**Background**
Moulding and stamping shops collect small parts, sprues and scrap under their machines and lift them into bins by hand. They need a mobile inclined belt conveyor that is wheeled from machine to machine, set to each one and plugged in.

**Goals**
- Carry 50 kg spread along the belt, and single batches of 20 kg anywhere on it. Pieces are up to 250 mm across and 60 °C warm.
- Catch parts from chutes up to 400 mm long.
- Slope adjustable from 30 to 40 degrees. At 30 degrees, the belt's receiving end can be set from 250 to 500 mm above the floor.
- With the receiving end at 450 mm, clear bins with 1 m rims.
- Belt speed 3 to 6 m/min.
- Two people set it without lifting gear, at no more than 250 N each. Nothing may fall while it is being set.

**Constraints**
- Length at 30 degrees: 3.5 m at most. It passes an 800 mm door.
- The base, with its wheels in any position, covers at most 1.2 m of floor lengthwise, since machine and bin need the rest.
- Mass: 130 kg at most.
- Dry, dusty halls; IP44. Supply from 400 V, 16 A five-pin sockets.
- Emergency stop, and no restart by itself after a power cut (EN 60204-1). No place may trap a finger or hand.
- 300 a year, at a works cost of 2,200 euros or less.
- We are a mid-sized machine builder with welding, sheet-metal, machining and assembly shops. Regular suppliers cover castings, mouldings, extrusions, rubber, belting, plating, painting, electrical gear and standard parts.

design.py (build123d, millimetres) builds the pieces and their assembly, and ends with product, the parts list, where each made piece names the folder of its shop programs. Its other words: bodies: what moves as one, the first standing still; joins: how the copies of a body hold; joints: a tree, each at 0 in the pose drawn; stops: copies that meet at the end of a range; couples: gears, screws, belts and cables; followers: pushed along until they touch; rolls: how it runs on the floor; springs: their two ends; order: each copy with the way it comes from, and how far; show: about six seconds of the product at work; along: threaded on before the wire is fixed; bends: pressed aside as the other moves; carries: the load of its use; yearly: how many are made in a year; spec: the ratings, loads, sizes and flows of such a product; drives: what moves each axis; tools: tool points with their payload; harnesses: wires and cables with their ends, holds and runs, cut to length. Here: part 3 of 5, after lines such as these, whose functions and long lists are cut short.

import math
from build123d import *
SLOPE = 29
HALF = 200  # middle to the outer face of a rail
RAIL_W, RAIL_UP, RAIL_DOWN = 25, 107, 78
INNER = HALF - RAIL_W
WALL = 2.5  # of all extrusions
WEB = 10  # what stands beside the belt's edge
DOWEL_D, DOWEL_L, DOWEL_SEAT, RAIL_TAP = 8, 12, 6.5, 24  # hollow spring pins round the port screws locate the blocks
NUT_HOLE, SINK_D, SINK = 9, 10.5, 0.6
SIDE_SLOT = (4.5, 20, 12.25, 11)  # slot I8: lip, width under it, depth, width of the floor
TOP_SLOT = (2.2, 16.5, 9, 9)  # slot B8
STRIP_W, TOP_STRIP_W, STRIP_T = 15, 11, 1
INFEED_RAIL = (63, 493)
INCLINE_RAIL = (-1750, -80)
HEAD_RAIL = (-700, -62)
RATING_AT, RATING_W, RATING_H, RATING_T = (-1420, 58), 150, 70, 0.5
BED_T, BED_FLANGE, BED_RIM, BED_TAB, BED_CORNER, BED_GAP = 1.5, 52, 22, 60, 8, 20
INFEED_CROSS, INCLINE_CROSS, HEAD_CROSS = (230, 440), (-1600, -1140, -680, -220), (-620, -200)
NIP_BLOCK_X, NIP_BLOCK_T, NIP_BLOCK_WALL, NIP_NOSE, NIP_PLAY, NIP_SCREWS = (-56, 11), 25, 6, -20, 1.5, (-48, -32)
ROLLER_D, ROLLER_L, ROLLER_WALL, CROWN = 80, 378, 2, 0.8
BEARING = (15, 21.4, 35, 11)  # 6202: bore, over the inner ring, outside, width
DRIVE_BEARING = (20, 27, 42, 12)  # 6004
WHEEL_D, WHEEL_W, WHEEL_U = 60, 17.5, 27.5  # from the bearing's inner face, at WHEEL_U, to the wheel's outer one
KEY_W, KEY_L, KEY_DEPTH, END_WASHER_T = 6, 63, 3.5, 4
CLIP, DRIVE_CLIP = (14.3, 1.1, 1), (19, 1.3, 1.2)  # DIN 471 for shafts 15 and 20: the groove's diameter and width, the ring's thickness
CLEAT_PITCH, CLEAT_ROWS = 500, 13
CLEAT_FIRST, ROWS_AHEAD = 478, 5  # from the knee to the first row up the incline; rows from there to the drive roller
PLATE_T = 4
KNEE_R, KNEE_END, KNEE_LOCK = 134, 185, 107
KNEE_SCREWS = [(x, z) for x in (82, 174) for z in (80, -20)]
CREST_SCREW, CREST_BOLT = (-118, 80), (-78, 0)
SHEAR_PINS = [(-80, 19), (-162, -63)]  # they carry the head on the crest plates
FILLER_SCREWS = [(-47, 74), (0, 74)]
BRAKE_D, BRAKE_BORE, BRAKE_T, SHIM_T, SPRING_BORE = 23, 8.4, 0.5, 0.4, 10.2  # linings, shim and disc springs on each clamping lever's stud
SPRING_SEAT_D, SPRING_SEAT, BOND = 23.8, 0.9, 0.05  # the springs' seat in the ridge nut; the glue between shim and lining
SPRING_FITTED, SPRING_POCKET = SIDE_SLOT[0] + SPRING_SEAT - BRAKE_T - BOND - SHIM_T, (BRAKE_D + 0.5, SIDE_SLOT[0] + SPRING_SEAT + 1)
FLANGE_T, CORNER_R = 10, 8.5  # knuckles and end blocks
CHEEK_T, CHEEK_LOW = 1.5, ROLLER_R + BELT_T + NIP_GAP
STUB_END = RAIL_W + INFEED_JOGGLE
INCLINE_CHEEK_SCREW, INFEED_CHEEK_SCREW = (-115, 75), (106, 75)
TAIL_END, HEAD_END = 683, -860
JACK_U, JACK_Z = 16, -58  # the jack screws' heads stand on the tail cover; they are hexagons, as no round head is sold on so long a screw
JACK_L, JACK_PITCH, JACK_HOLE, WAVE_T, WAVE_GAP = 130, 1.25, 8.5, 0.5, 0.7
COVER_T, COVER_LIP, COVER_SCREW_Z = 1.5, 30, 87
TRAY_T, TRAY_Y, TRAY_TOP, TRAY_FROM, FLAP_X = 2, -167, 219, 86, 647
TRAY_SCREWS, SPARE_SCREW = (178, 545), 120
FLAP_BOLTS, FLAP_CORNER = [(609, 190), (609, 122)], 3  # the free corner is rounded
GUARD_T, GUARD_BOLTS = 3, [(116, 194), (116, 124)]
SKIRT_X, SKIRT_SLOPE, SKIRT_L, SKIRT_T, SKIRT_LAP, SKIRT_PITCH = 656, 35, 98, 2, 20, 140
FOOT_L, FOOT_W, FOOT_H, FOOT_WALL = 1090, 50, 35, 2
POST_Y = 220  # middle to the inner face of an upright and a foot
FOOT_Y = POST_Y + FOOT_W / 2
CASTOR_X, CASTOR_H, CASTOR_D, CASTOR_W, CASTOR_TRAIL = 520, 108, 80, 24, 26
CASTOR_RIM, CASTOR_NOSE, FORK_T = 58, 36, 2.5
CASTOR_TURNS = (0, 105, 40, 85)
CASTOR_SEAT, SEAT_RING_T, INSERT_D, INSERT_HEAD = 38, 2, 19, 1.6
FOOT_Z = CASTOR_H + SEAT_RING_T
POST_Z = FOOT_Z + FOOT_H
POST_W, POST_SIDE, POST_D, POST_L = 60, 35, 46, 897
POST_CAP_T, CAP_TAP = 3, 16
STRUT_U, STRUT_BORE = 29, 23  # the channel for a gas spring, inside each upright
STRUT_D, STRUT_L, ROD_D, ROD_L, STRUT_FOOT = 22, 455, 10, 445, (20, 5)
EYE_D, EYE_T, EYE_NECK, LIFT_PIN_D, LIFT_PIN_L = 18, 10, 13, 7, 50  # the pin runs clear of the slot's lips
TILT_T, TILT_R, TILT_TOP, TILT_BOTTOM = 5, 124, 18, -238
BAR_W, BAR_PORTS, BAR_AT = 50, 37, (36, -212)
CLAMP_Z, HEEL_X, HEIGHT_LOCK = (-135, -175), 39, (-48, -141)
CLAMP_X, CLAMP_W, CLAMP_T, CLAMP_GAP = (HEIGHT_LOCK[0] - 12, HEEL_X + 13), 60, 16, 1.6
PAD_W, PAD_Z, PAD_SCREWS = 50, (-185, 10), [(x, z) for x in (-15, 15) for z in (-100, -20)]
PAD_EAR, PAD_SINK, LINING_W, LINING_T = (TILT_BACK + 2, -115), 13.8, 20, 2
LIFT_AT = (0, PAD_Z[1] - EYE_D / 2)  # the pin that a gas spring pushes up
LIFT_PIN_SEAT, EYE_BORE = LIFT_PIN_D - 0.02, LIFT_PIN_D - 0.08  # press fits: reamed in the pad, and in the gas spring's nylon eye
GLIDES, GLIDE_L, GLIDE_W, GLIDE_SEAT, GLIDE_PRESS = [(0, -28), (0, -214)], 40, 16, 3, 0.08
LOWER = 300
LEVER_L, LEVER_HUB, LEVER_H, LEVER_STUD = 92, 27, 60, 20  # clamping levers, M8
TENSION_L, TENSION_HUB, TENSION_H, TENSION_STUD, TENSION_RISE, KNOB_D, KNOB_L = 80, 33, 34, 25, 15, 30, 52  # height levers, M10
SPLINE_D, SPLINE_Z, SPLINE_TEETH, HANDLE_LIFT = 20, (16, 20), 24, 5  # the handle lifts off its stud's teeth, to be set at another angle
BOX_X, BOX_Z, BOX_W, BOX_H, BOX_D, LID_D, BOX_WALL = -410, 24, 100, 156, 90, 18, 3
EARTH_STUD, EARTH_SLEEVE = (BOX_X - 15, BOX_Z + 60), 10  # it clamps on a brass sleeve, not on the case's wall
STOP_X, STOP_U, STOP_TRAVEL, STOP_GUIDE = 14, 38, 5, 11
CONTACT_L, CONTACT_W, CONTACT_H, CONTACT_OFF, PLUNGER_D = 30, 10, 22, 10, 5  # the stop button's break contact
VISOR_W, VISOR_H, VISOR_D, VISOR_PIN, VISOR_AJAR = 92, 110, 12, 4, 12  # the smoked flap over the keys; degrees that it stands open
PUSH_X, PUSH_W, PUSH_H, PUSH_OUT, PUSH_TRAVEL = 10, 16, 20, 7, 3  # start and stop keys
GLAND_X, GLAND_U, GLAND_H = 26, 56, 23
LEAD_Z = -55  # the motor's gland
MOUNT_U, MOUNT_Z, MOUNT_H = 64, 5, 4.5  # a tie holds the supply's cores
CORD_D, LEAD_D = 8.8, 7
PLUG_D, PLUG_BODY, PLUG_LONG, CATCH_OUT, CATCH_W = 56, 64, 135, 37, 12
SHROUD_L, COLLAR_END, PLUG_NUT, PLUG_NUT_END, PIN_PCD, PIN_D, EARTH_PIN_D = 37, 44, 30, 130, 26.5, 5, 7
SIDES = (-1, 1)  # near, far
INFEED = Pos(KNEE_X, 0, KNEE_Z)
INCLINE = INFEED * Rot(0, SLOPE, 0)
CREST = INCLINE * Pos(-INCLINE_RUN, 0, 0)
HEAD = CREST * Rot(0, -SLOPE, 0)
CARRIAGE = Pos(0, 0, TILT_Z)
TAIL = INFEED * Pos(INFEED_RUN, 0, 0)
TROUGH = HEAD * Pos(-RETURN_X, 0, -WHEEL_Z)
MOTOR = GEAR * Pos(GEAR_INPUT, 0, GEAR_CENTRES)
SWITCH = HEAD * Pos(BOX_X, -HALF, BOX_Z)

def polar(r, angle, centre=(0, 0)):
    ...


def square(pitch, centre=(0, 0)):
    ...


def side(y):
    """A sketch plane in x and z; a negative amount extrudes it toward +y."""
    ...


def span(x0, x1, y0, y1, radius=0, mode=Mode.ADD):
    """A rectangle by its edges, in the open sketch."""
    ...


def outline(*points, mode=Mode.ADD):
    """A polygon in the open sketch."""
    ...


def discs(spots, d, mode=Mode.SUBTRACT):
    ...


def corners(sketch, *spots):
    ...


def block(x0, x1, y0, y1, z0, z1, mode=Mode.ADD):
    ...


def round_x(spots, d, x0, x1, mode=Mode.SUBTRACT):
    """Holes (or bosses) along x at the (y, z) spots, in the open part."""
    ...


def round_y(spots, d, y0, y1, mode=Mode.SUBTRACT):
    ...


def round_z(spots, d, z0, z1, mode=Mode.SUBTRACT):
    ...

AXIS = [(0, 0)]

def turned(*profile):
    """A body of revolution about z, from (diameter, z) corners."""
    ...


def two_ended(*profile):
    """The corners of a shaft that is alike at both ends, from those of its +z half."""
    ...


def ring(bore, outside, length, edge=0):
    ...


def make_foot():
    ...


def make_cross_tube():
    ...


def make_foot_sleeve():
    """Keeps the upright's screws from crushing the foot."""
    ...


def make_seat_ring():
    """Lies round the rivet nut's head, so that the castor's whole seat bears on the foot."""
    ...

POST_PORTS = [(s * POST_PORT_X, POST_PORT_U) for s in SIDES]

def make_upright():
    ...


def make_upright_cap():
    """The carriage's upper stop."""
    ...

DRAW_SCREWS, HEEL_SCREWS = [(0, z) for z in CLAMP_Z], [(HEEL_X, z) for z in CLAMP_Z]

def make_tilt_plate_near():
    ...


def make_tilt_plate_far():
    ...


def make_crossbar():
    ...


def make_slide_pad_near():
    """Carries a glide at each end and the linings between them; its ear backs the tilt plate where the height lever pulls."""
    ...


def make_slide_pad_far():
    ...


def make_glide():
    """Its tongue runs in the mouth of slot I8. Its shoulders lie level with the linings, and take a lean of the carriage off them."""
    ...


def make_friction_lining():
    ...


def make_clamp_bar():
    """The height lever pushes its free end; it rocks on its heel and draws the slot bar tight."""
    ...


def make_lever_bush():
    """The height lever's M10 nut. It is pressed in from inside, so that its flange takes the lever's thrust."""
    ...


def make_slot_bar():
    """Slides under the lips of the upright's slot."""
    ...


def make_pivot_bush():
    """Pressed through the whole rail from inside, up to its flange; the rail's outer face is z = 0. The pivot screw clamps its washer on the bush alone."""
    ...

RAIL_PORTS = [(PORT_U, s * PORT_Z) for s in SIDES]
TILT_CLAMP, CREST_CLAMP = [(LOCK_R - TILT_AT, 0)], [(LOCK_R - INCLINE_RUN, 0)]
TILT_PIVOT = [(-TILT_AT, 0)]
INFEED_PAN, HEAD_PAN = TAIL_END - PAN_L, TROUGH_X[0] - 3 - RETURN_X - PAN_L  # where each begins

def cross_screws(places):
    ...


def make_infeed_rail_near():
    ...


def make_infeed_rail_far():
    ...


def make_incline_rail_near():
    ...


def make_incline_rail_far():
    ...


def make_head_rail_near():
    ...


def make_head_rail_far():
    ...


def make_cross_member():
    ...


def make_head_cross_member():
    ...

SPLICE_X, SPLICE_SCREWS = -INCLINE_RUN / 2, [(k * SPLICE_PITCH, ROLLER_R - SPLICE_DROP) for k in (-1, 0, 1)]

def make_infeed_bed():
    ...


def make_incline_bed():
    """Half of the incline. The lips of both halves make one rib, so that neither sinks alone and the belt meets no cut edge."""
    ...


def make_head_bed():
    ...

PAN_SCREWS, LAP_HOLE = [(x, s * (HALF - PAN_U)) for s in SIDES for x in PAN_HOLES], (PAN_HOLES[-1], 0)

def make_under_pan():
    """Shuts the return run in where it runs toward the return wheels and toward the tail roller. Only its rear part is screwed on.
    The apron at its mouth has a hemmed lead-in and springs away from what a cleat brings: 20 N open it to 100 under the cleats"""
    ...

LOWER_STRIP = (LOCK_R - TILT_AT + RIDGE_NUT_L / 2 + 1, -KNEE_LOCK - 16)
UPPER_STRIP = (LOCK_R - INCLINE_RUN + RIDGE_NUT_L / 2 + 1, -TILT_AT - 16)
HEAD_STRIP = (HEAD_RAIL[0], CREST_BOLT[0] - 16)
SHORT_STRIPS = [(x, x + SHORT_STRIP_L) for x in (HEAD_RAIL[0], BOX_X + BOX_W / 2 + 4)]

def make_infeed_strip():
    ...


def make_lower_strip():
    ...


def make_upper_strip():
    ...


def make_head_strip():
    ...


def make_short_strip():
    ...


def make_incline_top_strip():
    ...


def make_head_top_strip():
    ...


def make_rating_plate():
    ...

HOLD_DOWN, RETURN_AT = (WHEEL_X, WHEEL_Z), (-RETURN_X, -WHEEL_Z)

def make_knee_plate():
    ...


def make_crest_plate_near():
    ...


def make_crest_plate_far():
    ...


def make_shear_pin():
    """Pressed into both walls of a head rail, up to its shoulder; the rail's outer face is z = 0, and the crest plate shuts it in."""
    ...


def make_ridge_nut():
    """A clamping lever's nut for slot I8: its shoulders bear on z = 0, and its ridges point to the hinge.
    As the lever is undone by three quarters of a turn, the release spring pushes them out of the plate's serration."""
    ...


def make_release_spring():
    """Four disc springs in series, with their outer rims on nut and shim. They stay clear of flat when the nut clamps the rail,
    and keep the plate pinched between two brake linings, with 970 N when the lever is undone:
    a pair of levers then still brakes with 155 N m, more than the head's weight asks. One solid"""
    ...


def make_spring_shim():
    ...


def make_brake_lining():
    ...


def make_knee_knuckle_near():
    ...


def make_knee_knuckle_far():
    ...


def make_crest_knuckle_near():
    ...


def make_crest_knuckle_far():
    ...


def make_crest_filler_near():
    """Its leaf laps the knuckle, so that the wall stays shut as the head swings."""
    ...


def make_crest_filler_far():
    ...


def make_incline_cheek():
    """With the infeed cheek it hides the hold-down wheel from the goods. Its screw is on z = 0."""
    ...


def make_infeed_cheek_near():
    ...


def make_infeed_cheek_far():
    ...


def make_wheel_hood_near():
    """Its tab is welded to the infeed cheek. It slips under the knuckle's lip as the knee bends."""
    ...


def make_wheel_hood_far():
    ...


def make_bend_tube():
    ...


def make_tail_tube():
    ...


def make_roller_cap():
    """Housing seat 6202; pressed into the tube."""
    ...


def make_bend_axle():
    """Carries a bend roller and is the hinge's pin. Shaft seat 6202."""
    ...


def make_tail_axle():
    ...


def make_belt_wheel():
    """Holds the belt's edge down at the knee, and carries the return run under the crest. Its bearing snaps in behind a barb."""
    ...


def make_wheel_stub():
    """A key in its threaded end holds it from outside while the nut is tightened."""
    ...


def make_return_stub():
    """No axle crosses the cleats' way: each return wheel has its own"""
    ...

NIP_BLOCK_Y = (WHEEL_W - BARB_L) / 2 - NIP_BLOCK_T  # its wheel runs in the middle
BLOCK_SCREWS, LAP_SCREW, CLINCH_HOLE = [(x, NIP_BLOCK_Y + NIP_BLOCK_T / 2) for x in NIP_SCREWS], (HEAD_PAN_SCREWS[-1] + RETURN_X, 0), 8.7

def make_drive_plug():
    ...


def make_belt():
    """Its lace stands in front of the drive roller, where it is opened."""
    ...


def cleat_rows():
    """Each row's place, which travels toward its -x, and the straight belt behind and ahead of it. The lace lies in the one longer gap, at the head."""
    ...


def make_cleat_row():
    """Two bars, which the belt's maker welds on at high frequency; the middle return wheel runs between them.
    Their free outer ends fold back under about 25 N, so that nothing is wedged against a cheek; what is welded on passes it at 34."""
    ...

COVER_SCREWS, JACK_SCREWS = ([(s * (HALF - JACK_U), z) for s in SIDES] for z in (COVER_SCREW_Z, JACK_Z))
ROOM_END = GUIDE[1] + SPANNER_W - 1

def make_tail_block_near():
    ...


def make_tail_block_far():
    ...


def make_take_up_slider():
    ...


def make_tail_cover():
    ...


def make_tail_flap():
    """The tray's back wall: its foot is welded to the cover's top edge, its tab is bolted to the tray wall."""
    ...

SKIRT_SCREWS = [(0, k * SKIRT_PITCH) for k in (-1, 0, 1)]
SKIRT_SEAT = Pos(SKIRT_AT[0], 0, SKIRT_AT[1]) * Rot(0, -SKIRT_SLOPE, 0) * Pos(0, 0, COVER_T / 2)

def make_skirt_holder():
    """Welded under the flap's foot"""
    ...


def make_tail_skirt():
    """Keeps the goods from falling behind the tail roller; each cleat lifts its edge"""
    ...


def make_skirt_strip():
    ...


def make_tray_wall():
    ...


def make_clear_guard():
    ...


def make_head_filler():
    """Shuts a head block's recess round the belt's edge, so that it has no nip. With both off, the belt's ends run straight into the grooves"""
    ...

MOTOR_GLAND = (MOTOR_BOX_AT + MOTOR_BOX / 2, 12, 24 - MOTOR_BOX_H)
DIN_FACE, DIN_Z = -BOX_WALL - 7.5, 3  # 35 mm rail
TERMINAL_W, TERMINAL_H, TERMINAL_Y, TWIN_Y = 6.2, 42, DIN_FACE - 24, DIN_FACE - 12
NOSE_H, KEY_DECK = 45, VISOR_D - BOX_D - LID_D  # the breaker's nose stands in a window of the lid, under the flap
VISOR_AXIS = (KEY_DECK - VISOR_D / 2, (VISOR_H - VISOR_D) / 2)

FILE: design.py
def make_stop_contact():
    """Hangs under the stop button's guide; the button's plunger forces it open."""
    with BuildPart() as contact:
        block(-CONTACT_L / 2, CONTACT_L / 2, -CONTACT_W / 2, CONTACT_W / 2, -CONTACT_H, 0)
        round_z(AXIS, PLUNGER_D + 0.2, -STOP_TRAVEL - 1, 0)
        for s in SIDES:
            round_x([(0, -CONTACT_H / 2)], 4, s * CONTACT_L / 2, s * (CONTACT_L / 2 - 10))
    return contact.part


def make_push_key():
    with BuildPart() as key:
        with BuildSketch():
            RectangleRounded(PUSH_W, PUSH_H, 2)
        extrude(amount=PUSH_OUT, both=True)
        fillet(key.edges().group_by(Axis.Z)[-1], 1)
    return key.part


def make_rail_terminal():
    """Four clamps, one for each wire."""
    with BuildPart() as terminal:
        block(-TERMINAL_W / 2, TERMINAL_W / 2, DIN_FACE, DIN_FACE - 32, -TERMINAL_H / 2, TERMINAL_H / 2)
        block(-TERMINAL_W / 2, TERMINAL_W / 2, DIN_FACE, DIN_FACE - 42, -17, 17)
        for s in SIDES:
            round_z([(0, TERMINAL_Y), (0, TWIN_Y)], 4, s * TERMINAL_H / 2, s * (TERMINAL_H / 2 - 10))
    return terminal.part


def make_tie_mount():
    with BuildPart() as mount:
        with BuildSketch():
            RectangleRounded(19, 19, 2)
        extrude(amount=2)
        block(-4, 4, -4, 4, 2, MOUNT_H)
        block(-2, 2, -4, 4, 2, MOUNT_H - 1, Mode.SUBTRACT)
    return mount.part


def make_stop_button():
    with BuildPart() as button:
        add(turned((0, -4), (26, -4), (26, -1), (22, -1), (22, 4 + STOP_TRAVEL), (30, 4 + STOP_TRAVEL), (30, 20), (42, 23), (42, 29), (0, 31)))
        fillet(button.edges().filter_by(GeomType.CIRCLE).sort_by(Axis.Z)[-1], 3)
        round_z([(0, CONTACT_OFF)], PLUNGER_D, -STOP_GUIDE - 1, -4, Mode.ADD)
    return button.part


def hexagon(flats, z0, z1, mode=Mode.ADD):
    with BuildSketch(Plane.XY.offset(z0)) as section:
        RegularPolygon(flats / 2, 6, major_radius=False)
    extrude(section.sketch, amount=z1 - z0, mode=mode)


def gland(cable):
    """M16 x 1.5, closed on its cable."""
    with BuildPart() as body:
        add(turned((0, -7), (16, -7), (16, 0), (18, 0), (18, GLAND_H - 5), (13, GLAND_H), (0, GLAND_H)))
        hexagon(19, 0, 5.5)
        hexagon(19, 7, 15)
        round_z(AXIS, cable, -7, GLAND_H)
    return body.part


def make_plug_body():
    """IEC 60309, 16 A, 3P+N+E: the mouth on x = 0."""
    with BuildPart() as plug:
        round_x(AXIS, PLUG_D, 0, COLLAR_END, Mode.ADD)
        round_x(AXIS, PLUG_BODY, SHROUD_L, COLLAR_END, Mode.ADD)
        block(2, SHROUD_L, 0, PLUG_D / 2 + 3, -3, 3)  # key, beside the earth pin
        block(24, 30, -CATCH_OUT, 0, -CATCH_W / 2, CATCH_W / 2)  # catch for the socket's lid
        round_x(AXIS, PLUG_D - 6, 0, SHROUD_L)
    return plug.part


def plug_pin(d, tip):
    with BuildPart() as pin:
        round_x(AXIS, d, tip, SHROUD_L, Mode.ADD)
        fillet(pin.edges().group_by(Axis.X)[0], 0.4 * d)
    return pin.part


def make_plug_grip():
    nut, neck = PLUG_NUT / 2, PLUG_NUT_END - 20
    with BuildPart() as grip:
        with BuildSketch(Plane.XY) as section:
            outline((COLLAR_END, 0), (COLLAR_END, PLUG_D / 2), (76, 25), (neck - 2, nut), (neck - 2, nut - 2), (neck, nut - 2), (neck, nut),
                    (PLUG_NUT_END, nut), (PLUG_LONG, 10), (PLUG_LONG, 0))
            fillet(corners(section, (76, 25)), 80)
        revolve(axis=Axis.X)
        round_x([polar(nut + 1, 15 + 30 * k) for k in range(12)], 4, neck, PLUG_LONG)  # the gland nut's flutes
    return grip.part


def make_castor_head():
    """Seats on z = 0 with an M10 x 25 stem."""
    return turned((0, 25), (8, 25), (10, 24), (10, 0), (CASTOR_SEAT, 0), (44, -3), (44, -8), (12, -8), (12, -15.4), (17, -15.4), (17, -17.4), (0, -17.4))


CASTOR_AXLE = (CASTOR_TRAIL, CASTOR_D / 2 - CASTOR_H)


def make_castor_fork(brake=False):
    inside, (axle_x, axle_z) = CASTOR_W / 2 + 2.5, CASTOR_AXLE
    with BuildPart() as fork:
        with BuildSketch(side(0)) as leg:
            outline((-18, -10), (CASTOR_NOSE, -10), (CASTOR_NOSE, -22), (axle_x + 9, axle_z), (axle_x - 6, axle_z - 7), (-18, -30))
            discs([CASTOR_AXLE], 19, Mode.ADD)
            fillet(corners(leg, (CASTOR_NOSE, -10), (-18, -30)), 4)
        extrude(amount=inside + FORK_T, both=True)
        block(FORK_T - 18, CASTOR_D, -inside, inside, -15.2, -CASTOR_H, Mode.SUBTRACT)
        round_z(AXIS, 44, -15.2, -8.2, Mode.ADD)  # the swivel's race
        round_z(AXIS, 12.2, -16, 0)
        round_y([CASTOR_AXLE], 8, -inside, inside, Mode.ADD)
        for s in SIDES:  # the axle's head and nut
            with BuildSketch(side(s * inside)):
                with Locations(CASTOR_AXLE):
                    RegularPolygon(6.5, 6, major_radius=False)
            extrude(amount=-s * (FORK_T + 5))
        if brake:  # the pedal, released
            with BuildSketch(side(0)):
                with Locations((CASTOR_NOSE, 0)):
                    outline((-6, -14), (16, -19), (44, -11), (45, -14), (16, -22), (-6, -18))
            extrude(amount=inside, both=True)
    return fork.part


def make_castor_tyre():
    with BuildPart() as tyre:
        round_y([CASTOR_AXLE], CASTOR_D, -CASTOR_W / 2, CASTOR_W / 2, Mode.ADD)
        fillet(tyre.edges().filter_by(GeomType.CIRCLE), 7)
        round_y([CASTOR_AXLE], CASTOR_RIM, -CASTOR_W, CASTOR_W)
    return tyre.part


def make_castor_wheel():
    """The wheel's centre, between its two domed thread guards."""
    rim = CASTOR_W / 2
    with BuildPart() as wheel:
        with Locations(Pos(CASTOR_AXLE[0], 0, CASTOR_AXLE[1]) * Rot(90, 0, 0)):
            add(turned(*two_ended((CASTOR_RIM, rim - 3), (CASTOR_RIM - 6, rim - 3), (CASTOR_RIM - 8, rim), (24, rim + 2.3), (8.2, rim + 2.3))))
    return wheel.part


def make_clamping_lever():
    """Its steel insert has an M8 stud, and presses on z = 0."""
    top = LEVER_H - 12
    with BuildPart() as lever:
        for x, z, w, h in [(0, top - 13, 19, 22), (LEVER_L / 2, top - 2, 16, 17), (LEVER_L, top + 8, 19, 14)]:
            with BuildSketch(Plane.YZ.offset(x)):
                with Locations((0, z)):
                    RectangleRounded(w, h, 3.5)
        loft()
        fillet(lever.edges().group_by(Axis.X)[-1], 3)
        add(turned(*shank(8, LEVER_STUD), (19, 0), (19, 6), (LEVER_HUB - 2, 6), (LEVER_HUB, top - 26), (LEVER_HUB - 1, top), (21, top + 2), (20, LEVER_H - 1), (18, LEVER_H),
                   (11, LEVER_H), (11, LEVER_H - 5), (0, LEVER_H - 5)))
    return lever.part


def make_lever_screw():
    """The head of the screw that keeps the lever on its insert."""
    with BuildPart() as head:
        add(turned((0, LEVER_H - 5), (10, LEVER_H - 5), (10, LEVER_H - 1), (9, LEVER_H - 0.5), (0, LEVER_H - 0.5)))
        hexagon(4, LEVER_H - 3.5, LEVER_H, Mode.SUBTRACT)
    return head.part


def spline(d):
    with BuildSketch(Plane.XY.offset(SPLINE_Z[0])) as teeth:
        outline(*[polar(d / 2 - k % 2, 180 * k / SPLINE_TEETH) for k in range(2 * SPLINE_TEETH)])
    return teeth.sketch


def tension_core(play, head):
    """What lies inside a tension lever's hub: journal, teeth, neck, and from the height head on the head that keeps the handle on."""
    with BuildPart() as core:
        add(turned((0, 0), (SPLINE_D + play, 0), (SPLINE_D + play, SPLINE_Z[0]), (12 + play, SPLINE_Z[0]), (12 + play, head), (16 + play, head), (16 + play, TENSION_H), (0, TENSION_H)))
        extrude(spline(SPLINE_D - 0.5 + play), amount=SPLINE_Z[1] - SPLINE_Z[0])
    return core.part

def make_tension_stud():
    """M10; its tip does the pressing. A key in its head runs it in or out while the handle is lifted."""
    with BuildPart() as stud:
        add(tension_core(0, TENSION_H - 4))
        add(turned(*shank(10, TENSION_STUD), (0, 0)))
        hexagon(6, TENSION_H - 5, TENSION_H, Mode.SUBTRACT)
    return stud.part


def make_tension_lever():
    """The handle, with an oval knob."""
    with BuildPart() as arm:
        with BuildSketch():
            with Locations((TENSION_L - KNOB_L / 2, 0)):
                Ellipse(KNOB_L / 2, KNOB_D / 2)
            span(0, TENSION_L - KNOB_L / 2, 0, 7)
            span(0, 2 * TENSION_L, 0, KNOB_D, mode=Mode.INTERSECT)
        revolve(axis=Axis.X)
    with BuildPart() as lever:
        add(turned((0, 0), (TENSION_HUB - 2, 0), (TENSION_HUB, 1), (TENSION_HUB, TENSION_H), (0, TENSION_H)))
        fillet(lever.edges().group_by(Axis.Z)[-1], 4)
        with Locations(Pos(0, 0, TENSION_H - 14) * Rot(0, -TENSION_RISE, 0)):
            add(arm.part)
        add(tension_core(0.2, TENSION_H - 4 - HANDLE_LIFT), mode=Mode.SUBTRACT)
    return lever.part


def make_gas_spring_tube():
    """Its eye is on the y axis."""
    with BuildPart() as tube:
        with BuildSketch(side(0)):
            Circle(EYE_D / 2)
            span(-EYE_D / 2, EYE_D / 2, -EYE_NECK, 0)
            discs(AXIS, EYE_BORE)
        extrude(amount=EYE_T / 2, both=True)
        with Locations((0, 0, -EYE_NECK - STRUT_L)):
            add(turned((ROD_D + 0.1, 0), (STRUT_D - 3, 0), (STRUT_D, 1.5), (STRUT_D, STRUT_L), (0, STRUT_L), (0, ROD_L), (ROD_D + 0.1, ROD_L)))
    return tube.part


def make_gas_spring_rod():
    """Its foot stands on z = 0."""
    d, high = STRUT_FOOT
    return turned((0, 0), (d - 3, 0), (d, 1.5), (d, high), (ROD_D, high), (ROD_D, ROD_L), (0, ROD_L))


# ---------------------------------------------------------------- standard parts

WASHER_T = 1.6  # ISO 7089, M6 and M8
SOCKET_HEADS = {5: (8.5, 4), 6: (10, 5), 8: (13, 6)}  # head, key
BUTTON_HEADS = {4: (7.6, 2.5), 5: (9.5, 3), 6: (10.5, 4), 8: (14, 5)}
SUNK_HEADS = {6: (13.44, 4)}
HEXAGONS = {5: (8, 3.5, 4.7), 6: (10, 4, 5.2), 8: (13, 5.3, 6.8), 10: (16, 6.4, 8.4)}  # flats, bolt head, nut


def shank(d, length):
    return [(0, -length), (d - 1.2, -length), (d, 0.6 - length), (d, 0)]


def socket_screw(d, length):
    head, key = SOCKET_HEADS[d]
    with BuildPart() as screw:
        add(turned(*shank(d, length), (head, 0), (head, 0.9 * d), (head - 0.2 * d, d), (0, d)))
        hexagon(key, 0.45 * d, d, Mode.SUBTRACT)
    return screw.part


def make_cap_screw():
    """M8 x 16 with an ultra-low head."""
    with BuildPart() as screw:
        add(turned(*shank(8, 16), (13, 0), (13, 1.2), (12.4, 1.5), (0, 1.5)))
        hexagon(4, -2.5, 1.5, Mode.SUBTRACT)
    return screw.part


def button_screw(d, length):
    (head, key), high = BUTTON_HEADS[d], 0.55 * d
    with BuildPart() as screw:
        with BuildSketch(Plane.XZ):
            with BuildLine():
                Polyline((0.6 * key, high), (0, high), *[(across / 2, z) for across, z in shank(d, length)], (head / 2, 0), (head / 2, 0.15 * high))
                RadiusArc((0.6 * key, high), (head / 2, 0.15 * high), 0.6 * head)
            make_face()
        revolve(axis=Axis.Z)
        hexagon(key, 0.35 * high, high, Mode.SUBTRACT)
    return screw.part


def countersunk_screw(d, length):
    head, key = SUNK_HEADS[d]
    with BuildPart() as screw:
        add(turned(*shank(d, length)[:3], (d, (d - head) / 2), (head, 0), (0, 0)))
        hexagon(key, -0.37 * d, 0, Mode.SUBTRACT)
    return screw.part


def hex_bolt(d, length):
    with BuildPart() as bolt:
        add(turned(*shank(d, length), (0, 0)))
        hexagon(HEXAGONS[d][0], 0, HEXAGONS[d][1])
    return bolt.part


def hex_nut(d, collar=0):
    flats, _, high = HEXAGONS[d]
    with BuildPart() as nut:
        hexagon(flats, 0, high)
        if collar:
            round_z(AXIS, flats - 1, high, high + collar, Mode.ADD)
        Hole(d / 2)
    return nut.part


def slot_nut(d):
    """Drop-in nut for slot I8: its shoulders bear on z = 0."""
    with BuildPart() as nut:
        with BuildSketch(Plane.YZ.offset(-8)):
            half = [(3.9, 1.2), (3.9, 0), (6.75, 0), (6.75, -4), (4.35, -6.4)]
            outline(*half, *[(-y, z) for y, z in half[::-1]])
        extrude(amount=22)
        with Locations((11.5, 0, -6)):
            Sphere(1.75)  # the sprung ball
        Hole(d / 2)
    return nut.part


def make_hammer_nut():
    """M5, for slot B8."""
    with BuildPart() as nut:
        with BuildSketch(Plane.YZ):
            half = [(3.9, 1.6), (3.9, 0), (8, 0), (8, -2.4), (6.2, -4.2)]
            outline(*half, *[(-y, z) for y, z in half[::-1]])
        extrude(amount=3.9, both=True)
        Hole(2.5)
    return nut.part


def rivet_nut(d, body, head, head_t, length, thread, grip):
    """As set: its neck has folded to a collar behind the wall."""
    neck, fold, back = d + 1, 1.35 * body, thread - length
    return turned((neck, head_t), (head, head_t), (head, 0), (body, 0), (body, -grip), (fold - 1, -grip), (fold, (back - grip) / 2), (fold - 1, back), (body, back),
                  (body, -length), (d, -length), (d, back), (neck, back))


def make_clinch_nut():
    return turned((6, -0.9), (CLINCH_HOLE, -0.9), (CLINCH_HOLE, 0), (11, 0), (11, 4), (6, 4))


def circlip(size):
    groove, _, t = size
    lug = -groove / 2 - 3.4
    with BuildPart() as clip:
        with BuildSketch():
            discs([(0, 0.4)], 1.25 * groove, Mode.ADD)
            span(-5, 5, lug, 0, 1)
            discs(AXIS, groove)
            span(-1.6, 1.6, 2 * lug, 0, mode=Mode.SUBTRACT)
            discs([(s * 3.3, lug + 2) for s in SIDES], 1.7)
        extrude(amount=t)
    return clip.part


def make_lift_pin():
    """DIN 6325, m6."""
    d = LIFT_PIN_D + 0.01
    return turned((0, 0), (d - 0.8, 0), (d, 1.5), (d, LIFT_PIN_L - 1.5), (d - 0.8, LIFT_PIN_L), (0, LIFT_PIN_L))


def make_spring_pin():
    """ISO 13337, as fitted; an M6 screw passes through it."""
    end, bore = DOWEL_L / 2, DOWEL_D - 1.5
    with BuildPart() as pin:
        add(turned(*two_ended((DOWEL_D, end - 1.5), (DOWEL_D - 0.7, end), (bore, end))))
        block(-0.4, 0.4, -DOWEL_D, 0, -end, end, Mode.SUBTRACT)
    return pin.part


def make_key():
    with BuildPart() as key:
        with BuildSketch():
            SlotOverall(KEY_L, KEY_W)
        extrude(amount=KEY_W)
        chamfer(key.edges().filter_by(Axis.Z, reverse=True), 0.3)
    return key.part


def inner_ring(size):
    bore, outside, _, width = size
    return turned((bore + 1.2, 0), (outside, 0), (outside, width), (bore + 1.2, width), (bore, width - 0.6), (bore, 0.6))


def outer_ring(size):
    _, bore, outside, width = size
    return turned((bore + 0.1, 0), (outside - 1.2, 0), (outside, 0.6), (outside, width - 0.6), (outside - 1.2, width), (bore + 0.1, width))


# ---------------------------------------------------------------- places


def facing(frame, x, y, z, way, turn=0):
    """A place whose z points along way * y, and whose x is turned up from the frame's."""
    c, s = polar(1, turn)
    return frame * Location(Plane((x, y, z), x_dir=(c, 0, s), z_dir=(0, way, 0)))


def both(frame, y, spots=AXIS, way=1, turn=0):
    """Places at y from the middle, the near ones first; z points outward, or inward with way = -1."""
    return [facing(frame, x, s * y, z, s * way, turn) for s in SIDES for x, z in spots]


def flat_pair(frame, y):
    return [frame * Pos(0, s * y, 0) for s in SIDES]


def turned_pair(frame, y, way=1):
    """Two like pieces whose +y points outward, or inward with way = -1."""
    return [frame * Pos(0, s * y, 0) * Rot(0, 0, 0 if s == way else 180) for s in SIDES]


def middle(ends):
    return [(sum(ends) / 2, 0)]


NEAR, FAR = Pos(0, -HALF, 0), Pos(0, HALF, 0)
ACROSS = Rot(-90, 0, 0)  # lays a turned piece along y
IDLERS = (INCLINE, CREST, TAIL)
RAIL_ENDS = [(INCLINE, INCLINE_RAIL[1], 1), (INCLINE, INCLINE_RAIL[0], -1), (INFEED, INFEED_RAIL[1], 1), (HEAD, HEAD_RAIL[0], -1)]
PORTS = [frame * Pos(x, s * (HALF - u), z) * Rot(0, out * 90, 0) for frame, x, out in RAIL_ENDS for s in SIDES for u, z in RAIL_PORTS]
SKIRT = INFEED * SKIRT_SEAT
ROWS, AT_KNEE, AT_HEAD = cleat_rows(), CLEAT_ROWS - ROWS_AHEAD - 1, CLEAT_ROWS - 1  # the rows that stand before the knee and before the drive roller
CASTOR_SPOTS = [(x * CASTOR_X, y * FOOT_Y) for y in SIDES for x in SIDES[::-1]]  # the brakes are at the head end
CASTORS = [Pos(x, y, CASTOR_H) * Rot(0, 0, turn) for (x, y), turn in zip(CASTOR_SPOTS, CASTOR_TURNS)]
POST_SCREWS = [Pos(x, s * (POST_Y + u), FOOT_Z) for s in SIDES for x, u in POST_PORTS]
LOW_STOP = [(0, TILT_BOTTOM - LOWER - SOCKET_HEADS[8][0] / 2)]
NUT_Y = HALF - SIDE_SLOT[0]
KNEE_CLAMP = [(-KNEE_LOCK, 0)]
LEVERS = (both(CARRIAGE, HALF - CLAMP_GAP + TENSION_STUD, [HEIGHT_LOCK], turn=180)
          + [both(INCLINE, HALF + TILT_T + BRAKE_T + 2, TILT_CLAMP, turn=SLOPE + turn)[k] for k, turn in enumerate((45, -45))]
          + both(INCLINE, HALF + PLATE_T + BRAKE_T + 2, CREST_CLAMP, turn=SLOPE - 60))
RIDGE_NUTS = both(INCLINE, NUT_Y, TILT_CLAMP) + both(INCLINE, NUT_Y, CREST_CLAMP)
SPRING_SEATS = [place * Pos(0, 0, -SPRING_SEAT) for place in RIDGE_NUTS]
INNER_BRAKES = [place * Pos(0, 0, SPRING_FITTED + SHIM_T + BOND) for place in SPRING_SEATS]
OUTER_BRAKES = both(INCLINE, HALF + TILT_T, TILT_CLAMP) + both(INCLINE, HALF + PLATE_T, CREST_CLAMP)
CLAMP_WASHERS = [place * Pos(0, 0, BRAKE_T) for place in OUTER_BRAKES] + both(INCLINE, HALF + PLATE_T, KNEE_CLAMP)
LININGS = [place * Pos(s * (PAD_W - LINING_W) / 2, 0, 0) for place in flat_pair(CARRIAGE, POST_Y - LINING_T / 2) for s in SIDES]
DRAW_HEADS = both(CARRIAGE, HALF - CLAMP_GAP - CLAMP_T, DRAW_SCREWS, -1)
WHEELS = both(INFEED, HALF - WHEEL_U, [HOLD_DOWN]) + both(TROUGH, HALF - WHEEL_U) + [facing(TROUGH, 0, NIP_BLOCK_Y + NIP_BLOCK_T, 0, -1)]
WHEEL_FACES = [place * Rot(180, 0, 0) for place in WHEELS]
PANS = [INFEED * Pos(INFEED_PAN, 0, 0), HEAD * Pos(HEAD_PAN, 0, 0)]
PAN_SEATS = [pan * Pos(x, y, -RAIL_DOWN) * Rot(180, 0, 0) for pan in PANS for x, y in PAN_SCREWS]
PAN_NUTS = PAN_SEATS[:4:2] + PAN_SEATS[4:]  # the tail blocks are tapped
ROLLER_ENDS = [place for frame in IDLERS for place in both(frame, ROLLER_L / 2, way=-1)]
JACKS = [INFEED * Pos(0, s * (HALF - JACK_U), JACK_Z) * Rot(0, 90, 0) for s in SIDES]
TOP_Y = HALF - RAIL_W / 2
TRAY_INSIDE = TRAY_Y + TRAY_T
BOX_GLANDS = [SWITCH * Pos(-BOX_W / 2, -GLAND_U, LEAD_Z) * Rot(0, -90, 0), SWITCH * Pos(GLAND_X, -GLAND_U, -BOX_H / 2) * Rot(180, 0, 0)]  # motor, supply
MOTOR_ENTRY = MOTOR * Pos(*MOTOR_GLAND) * Rot(0, 90, 0)
EARTH = both(HEAD, HALF + BOX_WALL, [EARTH_STUD])[0]
BREAKER = SWITCH * Pos(0, 0, DIN_Z)
TIE_MOUNT = SWITCH * Pos(BOX_W / 2 - BOX_WALL, -MOUNT_U, MOUNT_Z) * Rot(0, -90, 0)
STOP_BUTTON = SWITCH * Pos(STOP_X, -STOP_U, BOX_H / 2)
STOP_CONTACT = STOP_BUTTON * Pos(0, CONTACT_OFF, -STOP_GUIDE)
VISOR = SWITCH * Pos(0, *VISOR_AXIS) * Rot(-VISOR_AJAR, 0, 0)
PUSH_KEYS = [facing(SWITCH, s * PUSH_X, KEY_DECK, 0, -1) for s in SIDES]  # stop, start

if __name__ == "__main__":
    foot, foot_sleeve, upright, upright_cap = make_foot(), make_foot_sleeve(), make_upright(), make_upright_cap()
    castor_head, castor_fork, brake_fork = make_castor_head(), make_castor_fork(), make_castor_fork(brake=True)
    castor_wheel, castor_tyre, seat_ring = make_castor_wheel(), make_castor_tyre(), make_seat_ring()
    lining, pad_screw, clamp_bar, slot_bar, pivot_bush = make_friction_lining(), countersunk_screw(6, 16), make_clamp_bar(), make_slot_bar(), make_pivot_bush()
    clamping_lever, lever_screw, tension_lever, lever_bush = make_clamping_lever(), make_lever_screw(), make_tension_lever(), make_lever_bush()
    tension_stud, lift_pin, gas_tube, gas_rod, cap_screw = make_tension_stud(), make_lift_pin(), make_gas_spring_tube(), make_gas_spring_rod(), make_cap_screw()
    glide, spring_shim, brake_lining, shear_pin = make_glide(), make_spring_shim(), make_brake_lining(), make_shear_pin()
    head_cross_member, head_filler = make_head_cross_member(), make_head_filler()
    push_key, live_pin = make_push_key(), plug_pin(PIN_D, 2)
    cross_member, knee_plate, ridge_nut = make_cross_member(), make_knee_plate(), make_ridge_nut()
    release_spring, incline_bed, incline_cheek, under_pan = make_release_spring(), make_incline_bed(), make_incline_cheek(), make_under_pan()
    infeed_strip, lower_strip, upper_strip, short_strip = make_infeed_strip(), make_lower_strip(), make_upper_strip(), make_short_strip()
    incline_top_strip, head_top_strip = make_incline_top_strip(), make_head_top_strip()
    bend_tube, bend_axle, roller_cap, drive_plug = make_bend_tube(), make_bend_axle(), make_roller_cap(), make_drive_plug()
    wheel, wheel_stub, return_stub = make_belt_wheel(), make_wheel_stub(), make_return_stub()
    slider, cleat_row, spring_pin = make_take_up_slider(), make_cleat_row(), make_spring_pin()
    inner_6202, outer_6202, inner_6004, outer_6004 = inner_ring(BEARING), outer_ring(BEARING), inner_ring(DRIVE_BEARING), outer_ring(DRIVE_BEARING)
    slot_nut_8, slot_nut_5, hammer_nut, wheel_clip = slot_nut(8), slot_nut(5), make_hammer_nut(), circlip(CLIP)
    rivet_nut_6, rivet_nut_10 = rivet_nut(6, NUT_HOLE, 10, SINK, 11.2, 6.5, WALL - SINK), rivet_nut(10, 13, INSERT_D, INSERT_HEAD, 16, 10, FOOT_WALL)
    washer_6, washer_8, washer_10, wide_washer, shim = ring(6.4, 12, WASHER_T), ring(8.4, 16, WASHER_T), ring(10.5, 20, 2), ring(8.4, 24, 2), ring(15.1, 21, 1)
    socket = {size: socket_screw(*size) for size in [(5, 16), (6, 25), (6, 30), (8, 10), (8, 16), (8, 50), (8, 60)]}
    button = {size: button_screw(*size) for size in [(4, 8), (4, 20), (5, 8), (5, 10), (6, 12), (6, 16), (6, 20), (6, 30), (8, 16), (8, 25)]}
    bolt = {size: hex_bolt(*size) for size in [(5, 16), (6, 16), (8, 16), (8, JACK_L)]}
    lock_nut_6, lock_nut_8, lock_nut_10, motor_gland = hex_nut(6, 1.8), hex_nut(8, 2.4), hex_nut(10, 3), gland(LEAD_D)

    assembly = Compound(children=[
        *[Pos(0, s * FOOT_Y, FOOT_Z) * foot for s in SIDES],  # Foot
        Pos(0, 0, FOOT_Z) * Rot(0, 0, 90) * make_cross_tube(),  # Cross tube-1
        *[place * foot_sleeve for place in POST_SCREWS],  # Foot sleeve
        *[Pos(x, y, FOOT_Z) * Rot(180, 0, 0) * rivet_nut_10 for x, y in CASTOR_SPOTS],  # Castor nut
        *[place * seat_ring for place in CASTORS],  # Seat ring
        *[place * castor_head for place in CASTORS[::2]],  # Castor head
        *[place * castor_fork for place in CASTORS[::2]],  # Castor fork
        *[place * castor_wheel for place in CASTORS[::2]],  # Castor wheel
        *[place * castor_tyre for place in CASTORS[::2]],  # Castor tyre
        *[place * castor_head for place in CASTORS[1::2]],  # Brake castor head
        *[place * brake_fork for place in CASTORS[1::2]],  # Brake castor fork
        *[place * castor_wheel for place in CASTORS[1::2]],  # Brake castor wheel
        *[place * castor_tyre for place in CASTORS[1::2]],  # Brake castor tyre
        *[place * upright for place in turned_pair(Pos(0, 0, POST_Z), POST_Y)],  # Upright
        *[place * upright_cap for place in turned_pair(Pos(0, 0, POST_Z + POST_L), POST_Y)],  # Upright cap
        *[place * Pos(0, 0, FOOT_H + POST_L + POST_CAP_T) * cap_screw for place in POST_SCREWS],  # Cap screw
        *[place * gas_rod for place in flat_pair(Pos(0, 0, POST_Z), POST_Y + STRUT_U)],  # Gas spring rod
        *[place * gas_tube for place in flat_pair(CARRIAGE * Pos(0, 0, LIFT_AT[1]), POST_Y + STRUT_U)],  # Gas spring tube
        *[place * Pos(0, 0, -WASHER_T) * washer_8 for place in POST_SCREWS],  # Upright washer
        *[place * Pos(0, 0, -WASHER_T) * Rot(180, 0, 0) * socket[8, 60] for place in POST_SCREWS],  # Upright screw
        *[place * slot_nut_8 for place in both(CARRIAGE, POST_Y + SIDE_SLOT[0], LOW_STOP, -1, -90)],  # Stop nut
        *[place * socket[8, 10] for place in both(CARRIAGE, POST_Y, LOW_STOP, -1)],  # Stop screw

        CARRIAGE * NEAR * Pos(0, -TILT_T / 2, 0) * make_tilt_plate_near(),  # Tilt plate near-1
        CARRIAGE * FAR * Pos(0, TILT_T / 2, 0) * make_tilt_plate_far(),  # Tilt plate far-1
        CARRIAGE * Pos(BAR_AT[0], 0, BAR_AT[1]) * make_crossbar(),  # Crossbar-1
        *[place * button[6, 20] for place in both(CARRIAGE, HALF + TILT_T, square(BAR_PORTS, BAR_AT))],  # Crossbar screw
        CARRIAGE * NEAR * Pos(0, -TILT_T, 0) * make_slide_pad_near(),  # Slide pad near-1
        CARRIAGE * FAR * Pos(0, TILT_T, 0) * make_slide_pad_far(),  # Slide pad far-1
        *[place * lining for place in LININGS],  # Friction lining
        *[place * glide for place in both(CARRIAGE, POST_Y - LINING_T, GLIDES, turn=90)],  # Glide
        *[place * lift_pin for place in both(CARRIAGE, HALF + TILT_T, [LIFT_AT])],  # Lift pin
        *[place * pad_screw for place in both(CARRIAGE, HALF + (PAD_SINK - SUNK_HEADS[6][0]) / 2, PAD_SCREWS, -1)],  # Pad screw
        *[place * clamp_bar for place in flat_pair(CARRIAGE, HALF - CLAMP_GAP - CLAMP_T / 2)],  # Clamp bar
        *[place * washer_8 for place in both(CARRIAGE, HALF - CLAMP_GAP, HEEL_SCREWS)],  # Heel washer
        *[place * socket[8, 16] for place in both(CARRIAGE, HALF + TILT_T, HEEL_SCREWS)],  # Heel screw
        *[place * washer_8 for place in DRAW_HEADS],  # Draw washer
        *[place * Pos(0, 0, WASHER_T) * socket[8, 50] for place in DRAW_HEADS],  # Draw screw
        *[place * slot_bar for place in turned_pair(CARRIAGE, POST_Y + SIDE_SLOT[0])],  # Slot bar
        *[place * lever_bush for place in both(CARRIAGE, HALF, [HEIGHT_LOCK])],  # Lever bush
        *[place * tension_stud for place in LEVERS[:2]],  # Tension stud
        *[place * tension_lever for place in LEVERS[:2]],  # Tension lever
        *[place * clamping_lever for place in LEVERS[2:]],  # Clamping lever
        *[place * lever_screw for place in LEVERS[2:]],  # Lever screw

        INCLINE * NEAR * make_incline_rail_near(),  # Incline rail near-1
        INCLINE * FAR * make_incline_rail_far(),  # Incline rail far-1
        *[place * incline_bed for place in (INCLINE, CREST * Rot(0, 0, 180))],  # Incline bed
        *[INCLINE * Pos(SPLICE_X + BED_T, y, z) * Rot(0, 90, 0) * button[6, 12] for y, z in SPLICE_SCREWS],  # Splice screw
        *[INCLINE * Pos(SPLICE_X - BED_T, y, z) * Rot(0, -90, 0) * lock_nut_6 for y, z in SPLICE_SCREWS],  # Splice nut
        *[INCLINE * Pos(x, 0, 0) * cross_member for x in INCLINE_CROSS],  # Cross member
        *[place * button[6, 30] for place in both(INCLINE, HALF - SIDE_SLOT[2], cross_screws(INCLINE_CROSS))],  # Cross screw
        INCLINE * NEAR * make_knee_knuckle_near(),  # Knee knuckle near-1
        INCLINE * FAR * make_knee_knuckle_far(),  # Knee knuckle far-1
        CREST * NEAR * make_crest_knuckle_near(),  # Crest knuckle near-1
        CREST * FAR * make_crest_knuckle_far(),  # Crest knuckle far-1
        *[place * spring_pin for place in PORTS],  # Spring pin
        *[place * Pos(0, 0, FLANGE_T) * socket[6, 30] for place in PORTS],  # Port screw
        *[place * slot_nut_8 for place in both(INCLINE, NUT_Y, KNEE_CLAMP)],  # Slot nut
        *[place * ridge_nut for place in RIDGE_NUTS],  # Ridge nut
        *[place * release_spring for place in SPRING_SEATS],  # Release spring
        *[place * Pos(0, 0, SPRING_FITTED) * spring_shim for place in SPRING_SEATS],  # Spring shim
        *[place * brake_lining for place in INNER_BRAKES + OUTER_BRAKES],  # Brake lining
        *[place * pivot_bush for place in both(INCLINE, HALF, TILT_PIVOT)],  # Pivot bush
        *[place * wide_washer for place in both(INCLINE, HALF + TILT_T + 0.2, TILT_PIVOT)],  # Pivot washer
        *[place * button[8, 16] for place in both(INCLINE, HALF + TILT_T + 2.2, TILT_PIVOT)],  # Pivot screw
        *[place * wide_washer for place in CLAMP_WASHERS],  # Clamp washer
        *[place * bolt[8, 16] for place in both(INCLINE, HALF + PLATE_T + 2, KNEE_CLAMP)],  # Knee bolt
        *[place * lower_strip for place in both(INCLINE, HALF - STRIP_T, middle(LOWER_STRIP))],  # Lower strip
        *[place * upper_strip for place in both(INCLINE, HALF - STRIP_T, middle(UPPER_STRIP))],  # Upper strip
        *[place * incline_top_strip for place in flat_pair(INCLINE * Pos(sum(INCLINE_RAIL) / 2, 0, RAIL_UP), TOP_Y)],  # Incline top strip
        INCLINE * Pos(RATING_AT[0], -HALF - RATING_T / 2, RATING_AT[1]) * make_rating_plate(),  # Rating plate-1
        *[place * Pos(0, 0, INCLINE_CHEEK_SCREW[1]) * Rot(turn, 0, 0) * incline_cheek for place, turn in zip(flat_pair(INCLINE, INNER - CHEEK_T / 2), (0, 180))],  # Incline cheek
        INFEED * Pos(0, CHEEK_T / 2 - INNER, 0) * make_infeed_cheek_near(),  # Infeed cheek near-1
        INFEED * Pos(0, INNER - CHEEK_T / 2, 0) * make_infeed_cheek_far(),  # Infeed cheek far-1
        INFEED * NEAR * make_wheel_hood_near(),  # Wheel hood near-1
        INFEED * FAR * make_wheel_hood_far(),  # Wheel hood far-1
        *[place * rivet_nut_6 for place in both(INCLINE, INNER + SINK, [INCLINE_CHEEK_SCREW], -1) + both(INFEED, INNER + SINK, [INFEED_CHEEK_SCREW], -1)],  # Cheek nut
        *[place * button[6, 16] for place in both(INCLINE, INNER - CHEEK_T, [INCLINE_CHEEK_SCREW], -1) + both(INFEED, INNER - CHEEK_T, [INFEED_CHEEK_SCREW], -1)],  # Cheek screw
        *[place * button[5, 10] for place in both(INFEED, HALF - STUB_END - CHEEK_T, [HOLD_DOWN], -1)],  # Stub screw

        INFEED * make_belt(),  # Belt-1
        *[place * cleat_row for place, _, _ in ROWS],  # Cleat row
        *[frame * ACROSS * bend_axle for frame in IDLERS[:2]],  # Bend axle
        *[frame * ACROSS * bend_tube for frame in IDLERS[:2]],  # Bend tube
        TAIL * ACROSS * make_tail_axle(),  # Tail axle-1
        TAIL * ACROSS * make_tail_tube(),  # Tail tube-1
        *[place * roller_cap for place in ROLLER_ENDS],  # Roller cap
        *[place * inner_6202 for place in ROLLER_ENDS + WHEELS],  # Bearing inner
        *[place * outer_6202 for place in ROLLER_ENDS + WHEELS],  # Bearing outer
        *[place * Pos(0, 0, -1) * shim for place in ROLLER_ENDS],  # Shim
        *[place * button[8, 16] for frame in IDLERS[:2] for place in both(frame, HALF + PLATE_T + 0.2)],  # Axle screw
        *[place * wheel for place in WHEELS],  # Belt wheel

        INFEED * NEAR * make_infeed_rail_near(),  # Infeed rail near-1
        INFEED * FAR * make_infeed_rail_far(),  # Infeed rail far-1
        INFEED * make_infeed_bed(),  # Infeed bed-1
        *[INFEED * Pos(x, 0, 0) * cross_member for x in INFEED_CROSS],  # Cross member
        *[place * button[6, 30] for place in both(INFEED, HALF - SIDE_SLOT[2], cross_screws(INFEED_CROSS))],  # Cross screw

        *[place * infeed_strip for place in both(INFEED, HALF - STRIP_T, middle(INFEED_RAIL))],  # Infeed strip
        *[place * knee_plate for place in flat_pair(INFEED, HALF + PLATE_T / 2)],  # Knee plate
        *[place * rivet_nut_6 for place in both(INFEED, HALF - SINK, KNEE_SCREWS) + both(HEAD, HALF - SINK, [CREST_SCREW])],  # Plate nut
        *[place * button[6, 16] for place in both(INFEED, HALF + PLATE_T, KNEE_SCREWS) + both(HEAD, HALF + PLATE_T, [CREST_SCREW])],  # Plate screw
        *[place * wheel_stub for place in both(INFEED, HALF, [HOLD_DOWN], -1)],  # Wheel stub
        *[place * wheel_clip for place in WHEEL_FACES[:4]],  # Circlip
        *[place * washer_10 for place in both(INFEED, HALF + PLATE_T, [HOLD_DOWN])],  # Stub washer
        *[place * lock_nut_10 for place in both(INFEED, HALF + PLATE_T + 2, [HOLD_DOWN])],  # Stub nut
        INFEED * NEAR * make_tail_block_near(),  # Tail block near-1
        INFEED * FAR * make_tail_block_far(),  # Tail block far-1
        *[place * slider for place in turned_pair(TAIL, HALF - WEB, -1)],  # Take-up slider
        *[place * Pos(0, 0, TAIL_END + COVER_T) * bolt[8, JACK_L] for place in JACKS],  # Jack screw
        *[place * Pos(0, 0, ROOM_END - (WAVE_GAP + WAVE_T) / 2) * ring(8.4, 16, WAVE_T) for place in JACKS],  # Jack washer
        *[place * Pos(0, 0, ROOM_END - WAVE_GAP) * Rot(180, 0, 0) * lock_nut_8 for place in JACKS],  # Jack nut
        INFEED * make_tail_cover(),  # Tail cover-1
        INFEED * make_tail_flap(),  # Tail flap-1
        *[INFEED * Pos(TAIL_END + COVER_T, y, z) * Rot(0, 90, 0) * button[6, 12] for y, z in COVER_SCREWS],  # Cover screw
        INFEED * make_skirt_holder(),  # Skirt holder-1
        SKIRT * make_tail_skirt(),  # Tail skirt-1
        SKIRT * Pos(0, 0, SKIRT_T) * make_skirt_strip(),  # Skirt strip-1
        *[SKIRT * Pos(x, y, SKIRT_T + COVER_T) * button[6, 16] for x, y in SKIRT_SCREWS],  # Skirt screw
        *[SKIRT * Pos(x, y, -COVER_T) * Rot(180, 0, 0) * lock_nut_6 for x, y in SKIRT_SCREWS],  # Skirt nut
        INFEED * make_tray_wall(),  # Tray wall-1
        *[INFEED * Pos(x, y, RAIL_UP - TOP_SLOT[0]) * hammer_nut for x, y in ((TRAY_SCREWS[0], -TOP_Y), (SPARE_SCREW, TOP_Y))],  # Hammer nut
        *[INFEED * Pos(x, -TOP_Y, RAIL_UP + TRAY_T) * button[5, 10] for x in TRAY_SCREWS],  # Tray screw
        INFEED * Pos(SPARE_SCREW, TOP_Y, RAIL_UP) * button[5, 8],  # Spare screw-1
        INFEED * make_clear_guard(),  # Clear guard-1
        *[facing(INFEED, x, TRAY_Y, z, -1) * button[6, 12] for x, z in FLAP_BOLTS],  # Flap screw
        *[facing(INFEED, x, TRAY_INSIDE + COVER_T, z, 1) * lock_nut_6 for x, z in FLAP_BOLTS],  # Flap nut
        *[facing(INFEED, x, TRAY_INSIDE, z, 1) * button[6, 16] for x, z in GUARD_BOLTS],  # Guard screw
        *[facing(INFEED, x, TRAY_Y - GUARD_T, z, -1) * ring(6.4, 18, WASHER_T) for x, z in GUARD_BOLTS],  # Guard washer
        *[facing(INFEED, x, TRAY_Y - GUARD_T - WASHER_T, z, -1) * lock_nut_6 for x, z in GUARD_BOLTS],  # Guard nut

        HEAD * NEAR * make_head_rail_near(),  # Head rail near-1
        HEAD * FAR * make_head_rail_far(),  # Head rail far-1
        HEAD * make_head_bed(),  # Head bed-1
        *[HEAD * Pos(x, 0, 0) * head_cross_member for x in HEAD_CROSS],  # Head cross member
        *[place * button[6, 30] for place in both(HEAD, HALF - SIDE_SLOT[2], cross_screws(HEAD_CROSS))],  # Cross screw
        *[both(HEAD, HALF - STRIP_T, middle(ends))[0] * short_strip for ends in SHORT_STRIPS],  # Short strip
        both(HEAD, HALF - STRIP_T, middle(HEAD_STRIP))[1] * make_head_strip(),  # Head strip-1
        *[place * head_top_strip for place in flat_pair(HEAD * Pos(sum(HEAD_RAIL) / 2, 0, RAIL_UP), TOP_Y)],  # Head top strip
        HEAD * NEAR * Pos(0, -PLATE_T / 2, 0) * make_crest_plate_near(),  # Crest plate near-1
        HEAD * FAR * Pos(0, PLATE_T / 2, 0) * make_crest_plate_far(),  # Crest plate far-1
        *[place * shear_pin for place in both(HEAD, HALF, SHEAR_PINS, -1)],  # Shear pin
        *[place * slot_nut_8 for place in both(HEAD, NUT_Y, [CREST_BOLT])],  # Crest nut
        *[place * wide_washer for place in both(HEAD, HALF + PLATE_T, [CREST_BOLT])],  # Crest washer
        *[place * button[8, 25] for place in both(HEAD, HALF + PLATE_T + 2, [CREST_BOLT])],  # Crest screw
        HEAD * NEAR * make_crest_filler_near(),  # Crest filler near-1
        HEAD * FAR * make_crest_filler_far(),  # Crest filler far-1
        *[place * button[6, 16] for place in both(HEAD, HALF + PLATE_T, FILLER_SCREWS)],  # Filler screw
        *[place * return_stub for place in both(TROUGH, HALF, way=-1)],  # Return stub
        *[place * button[6, 12] for place in both(TROUGH, HALF + PLATE_T)],  # Return screw
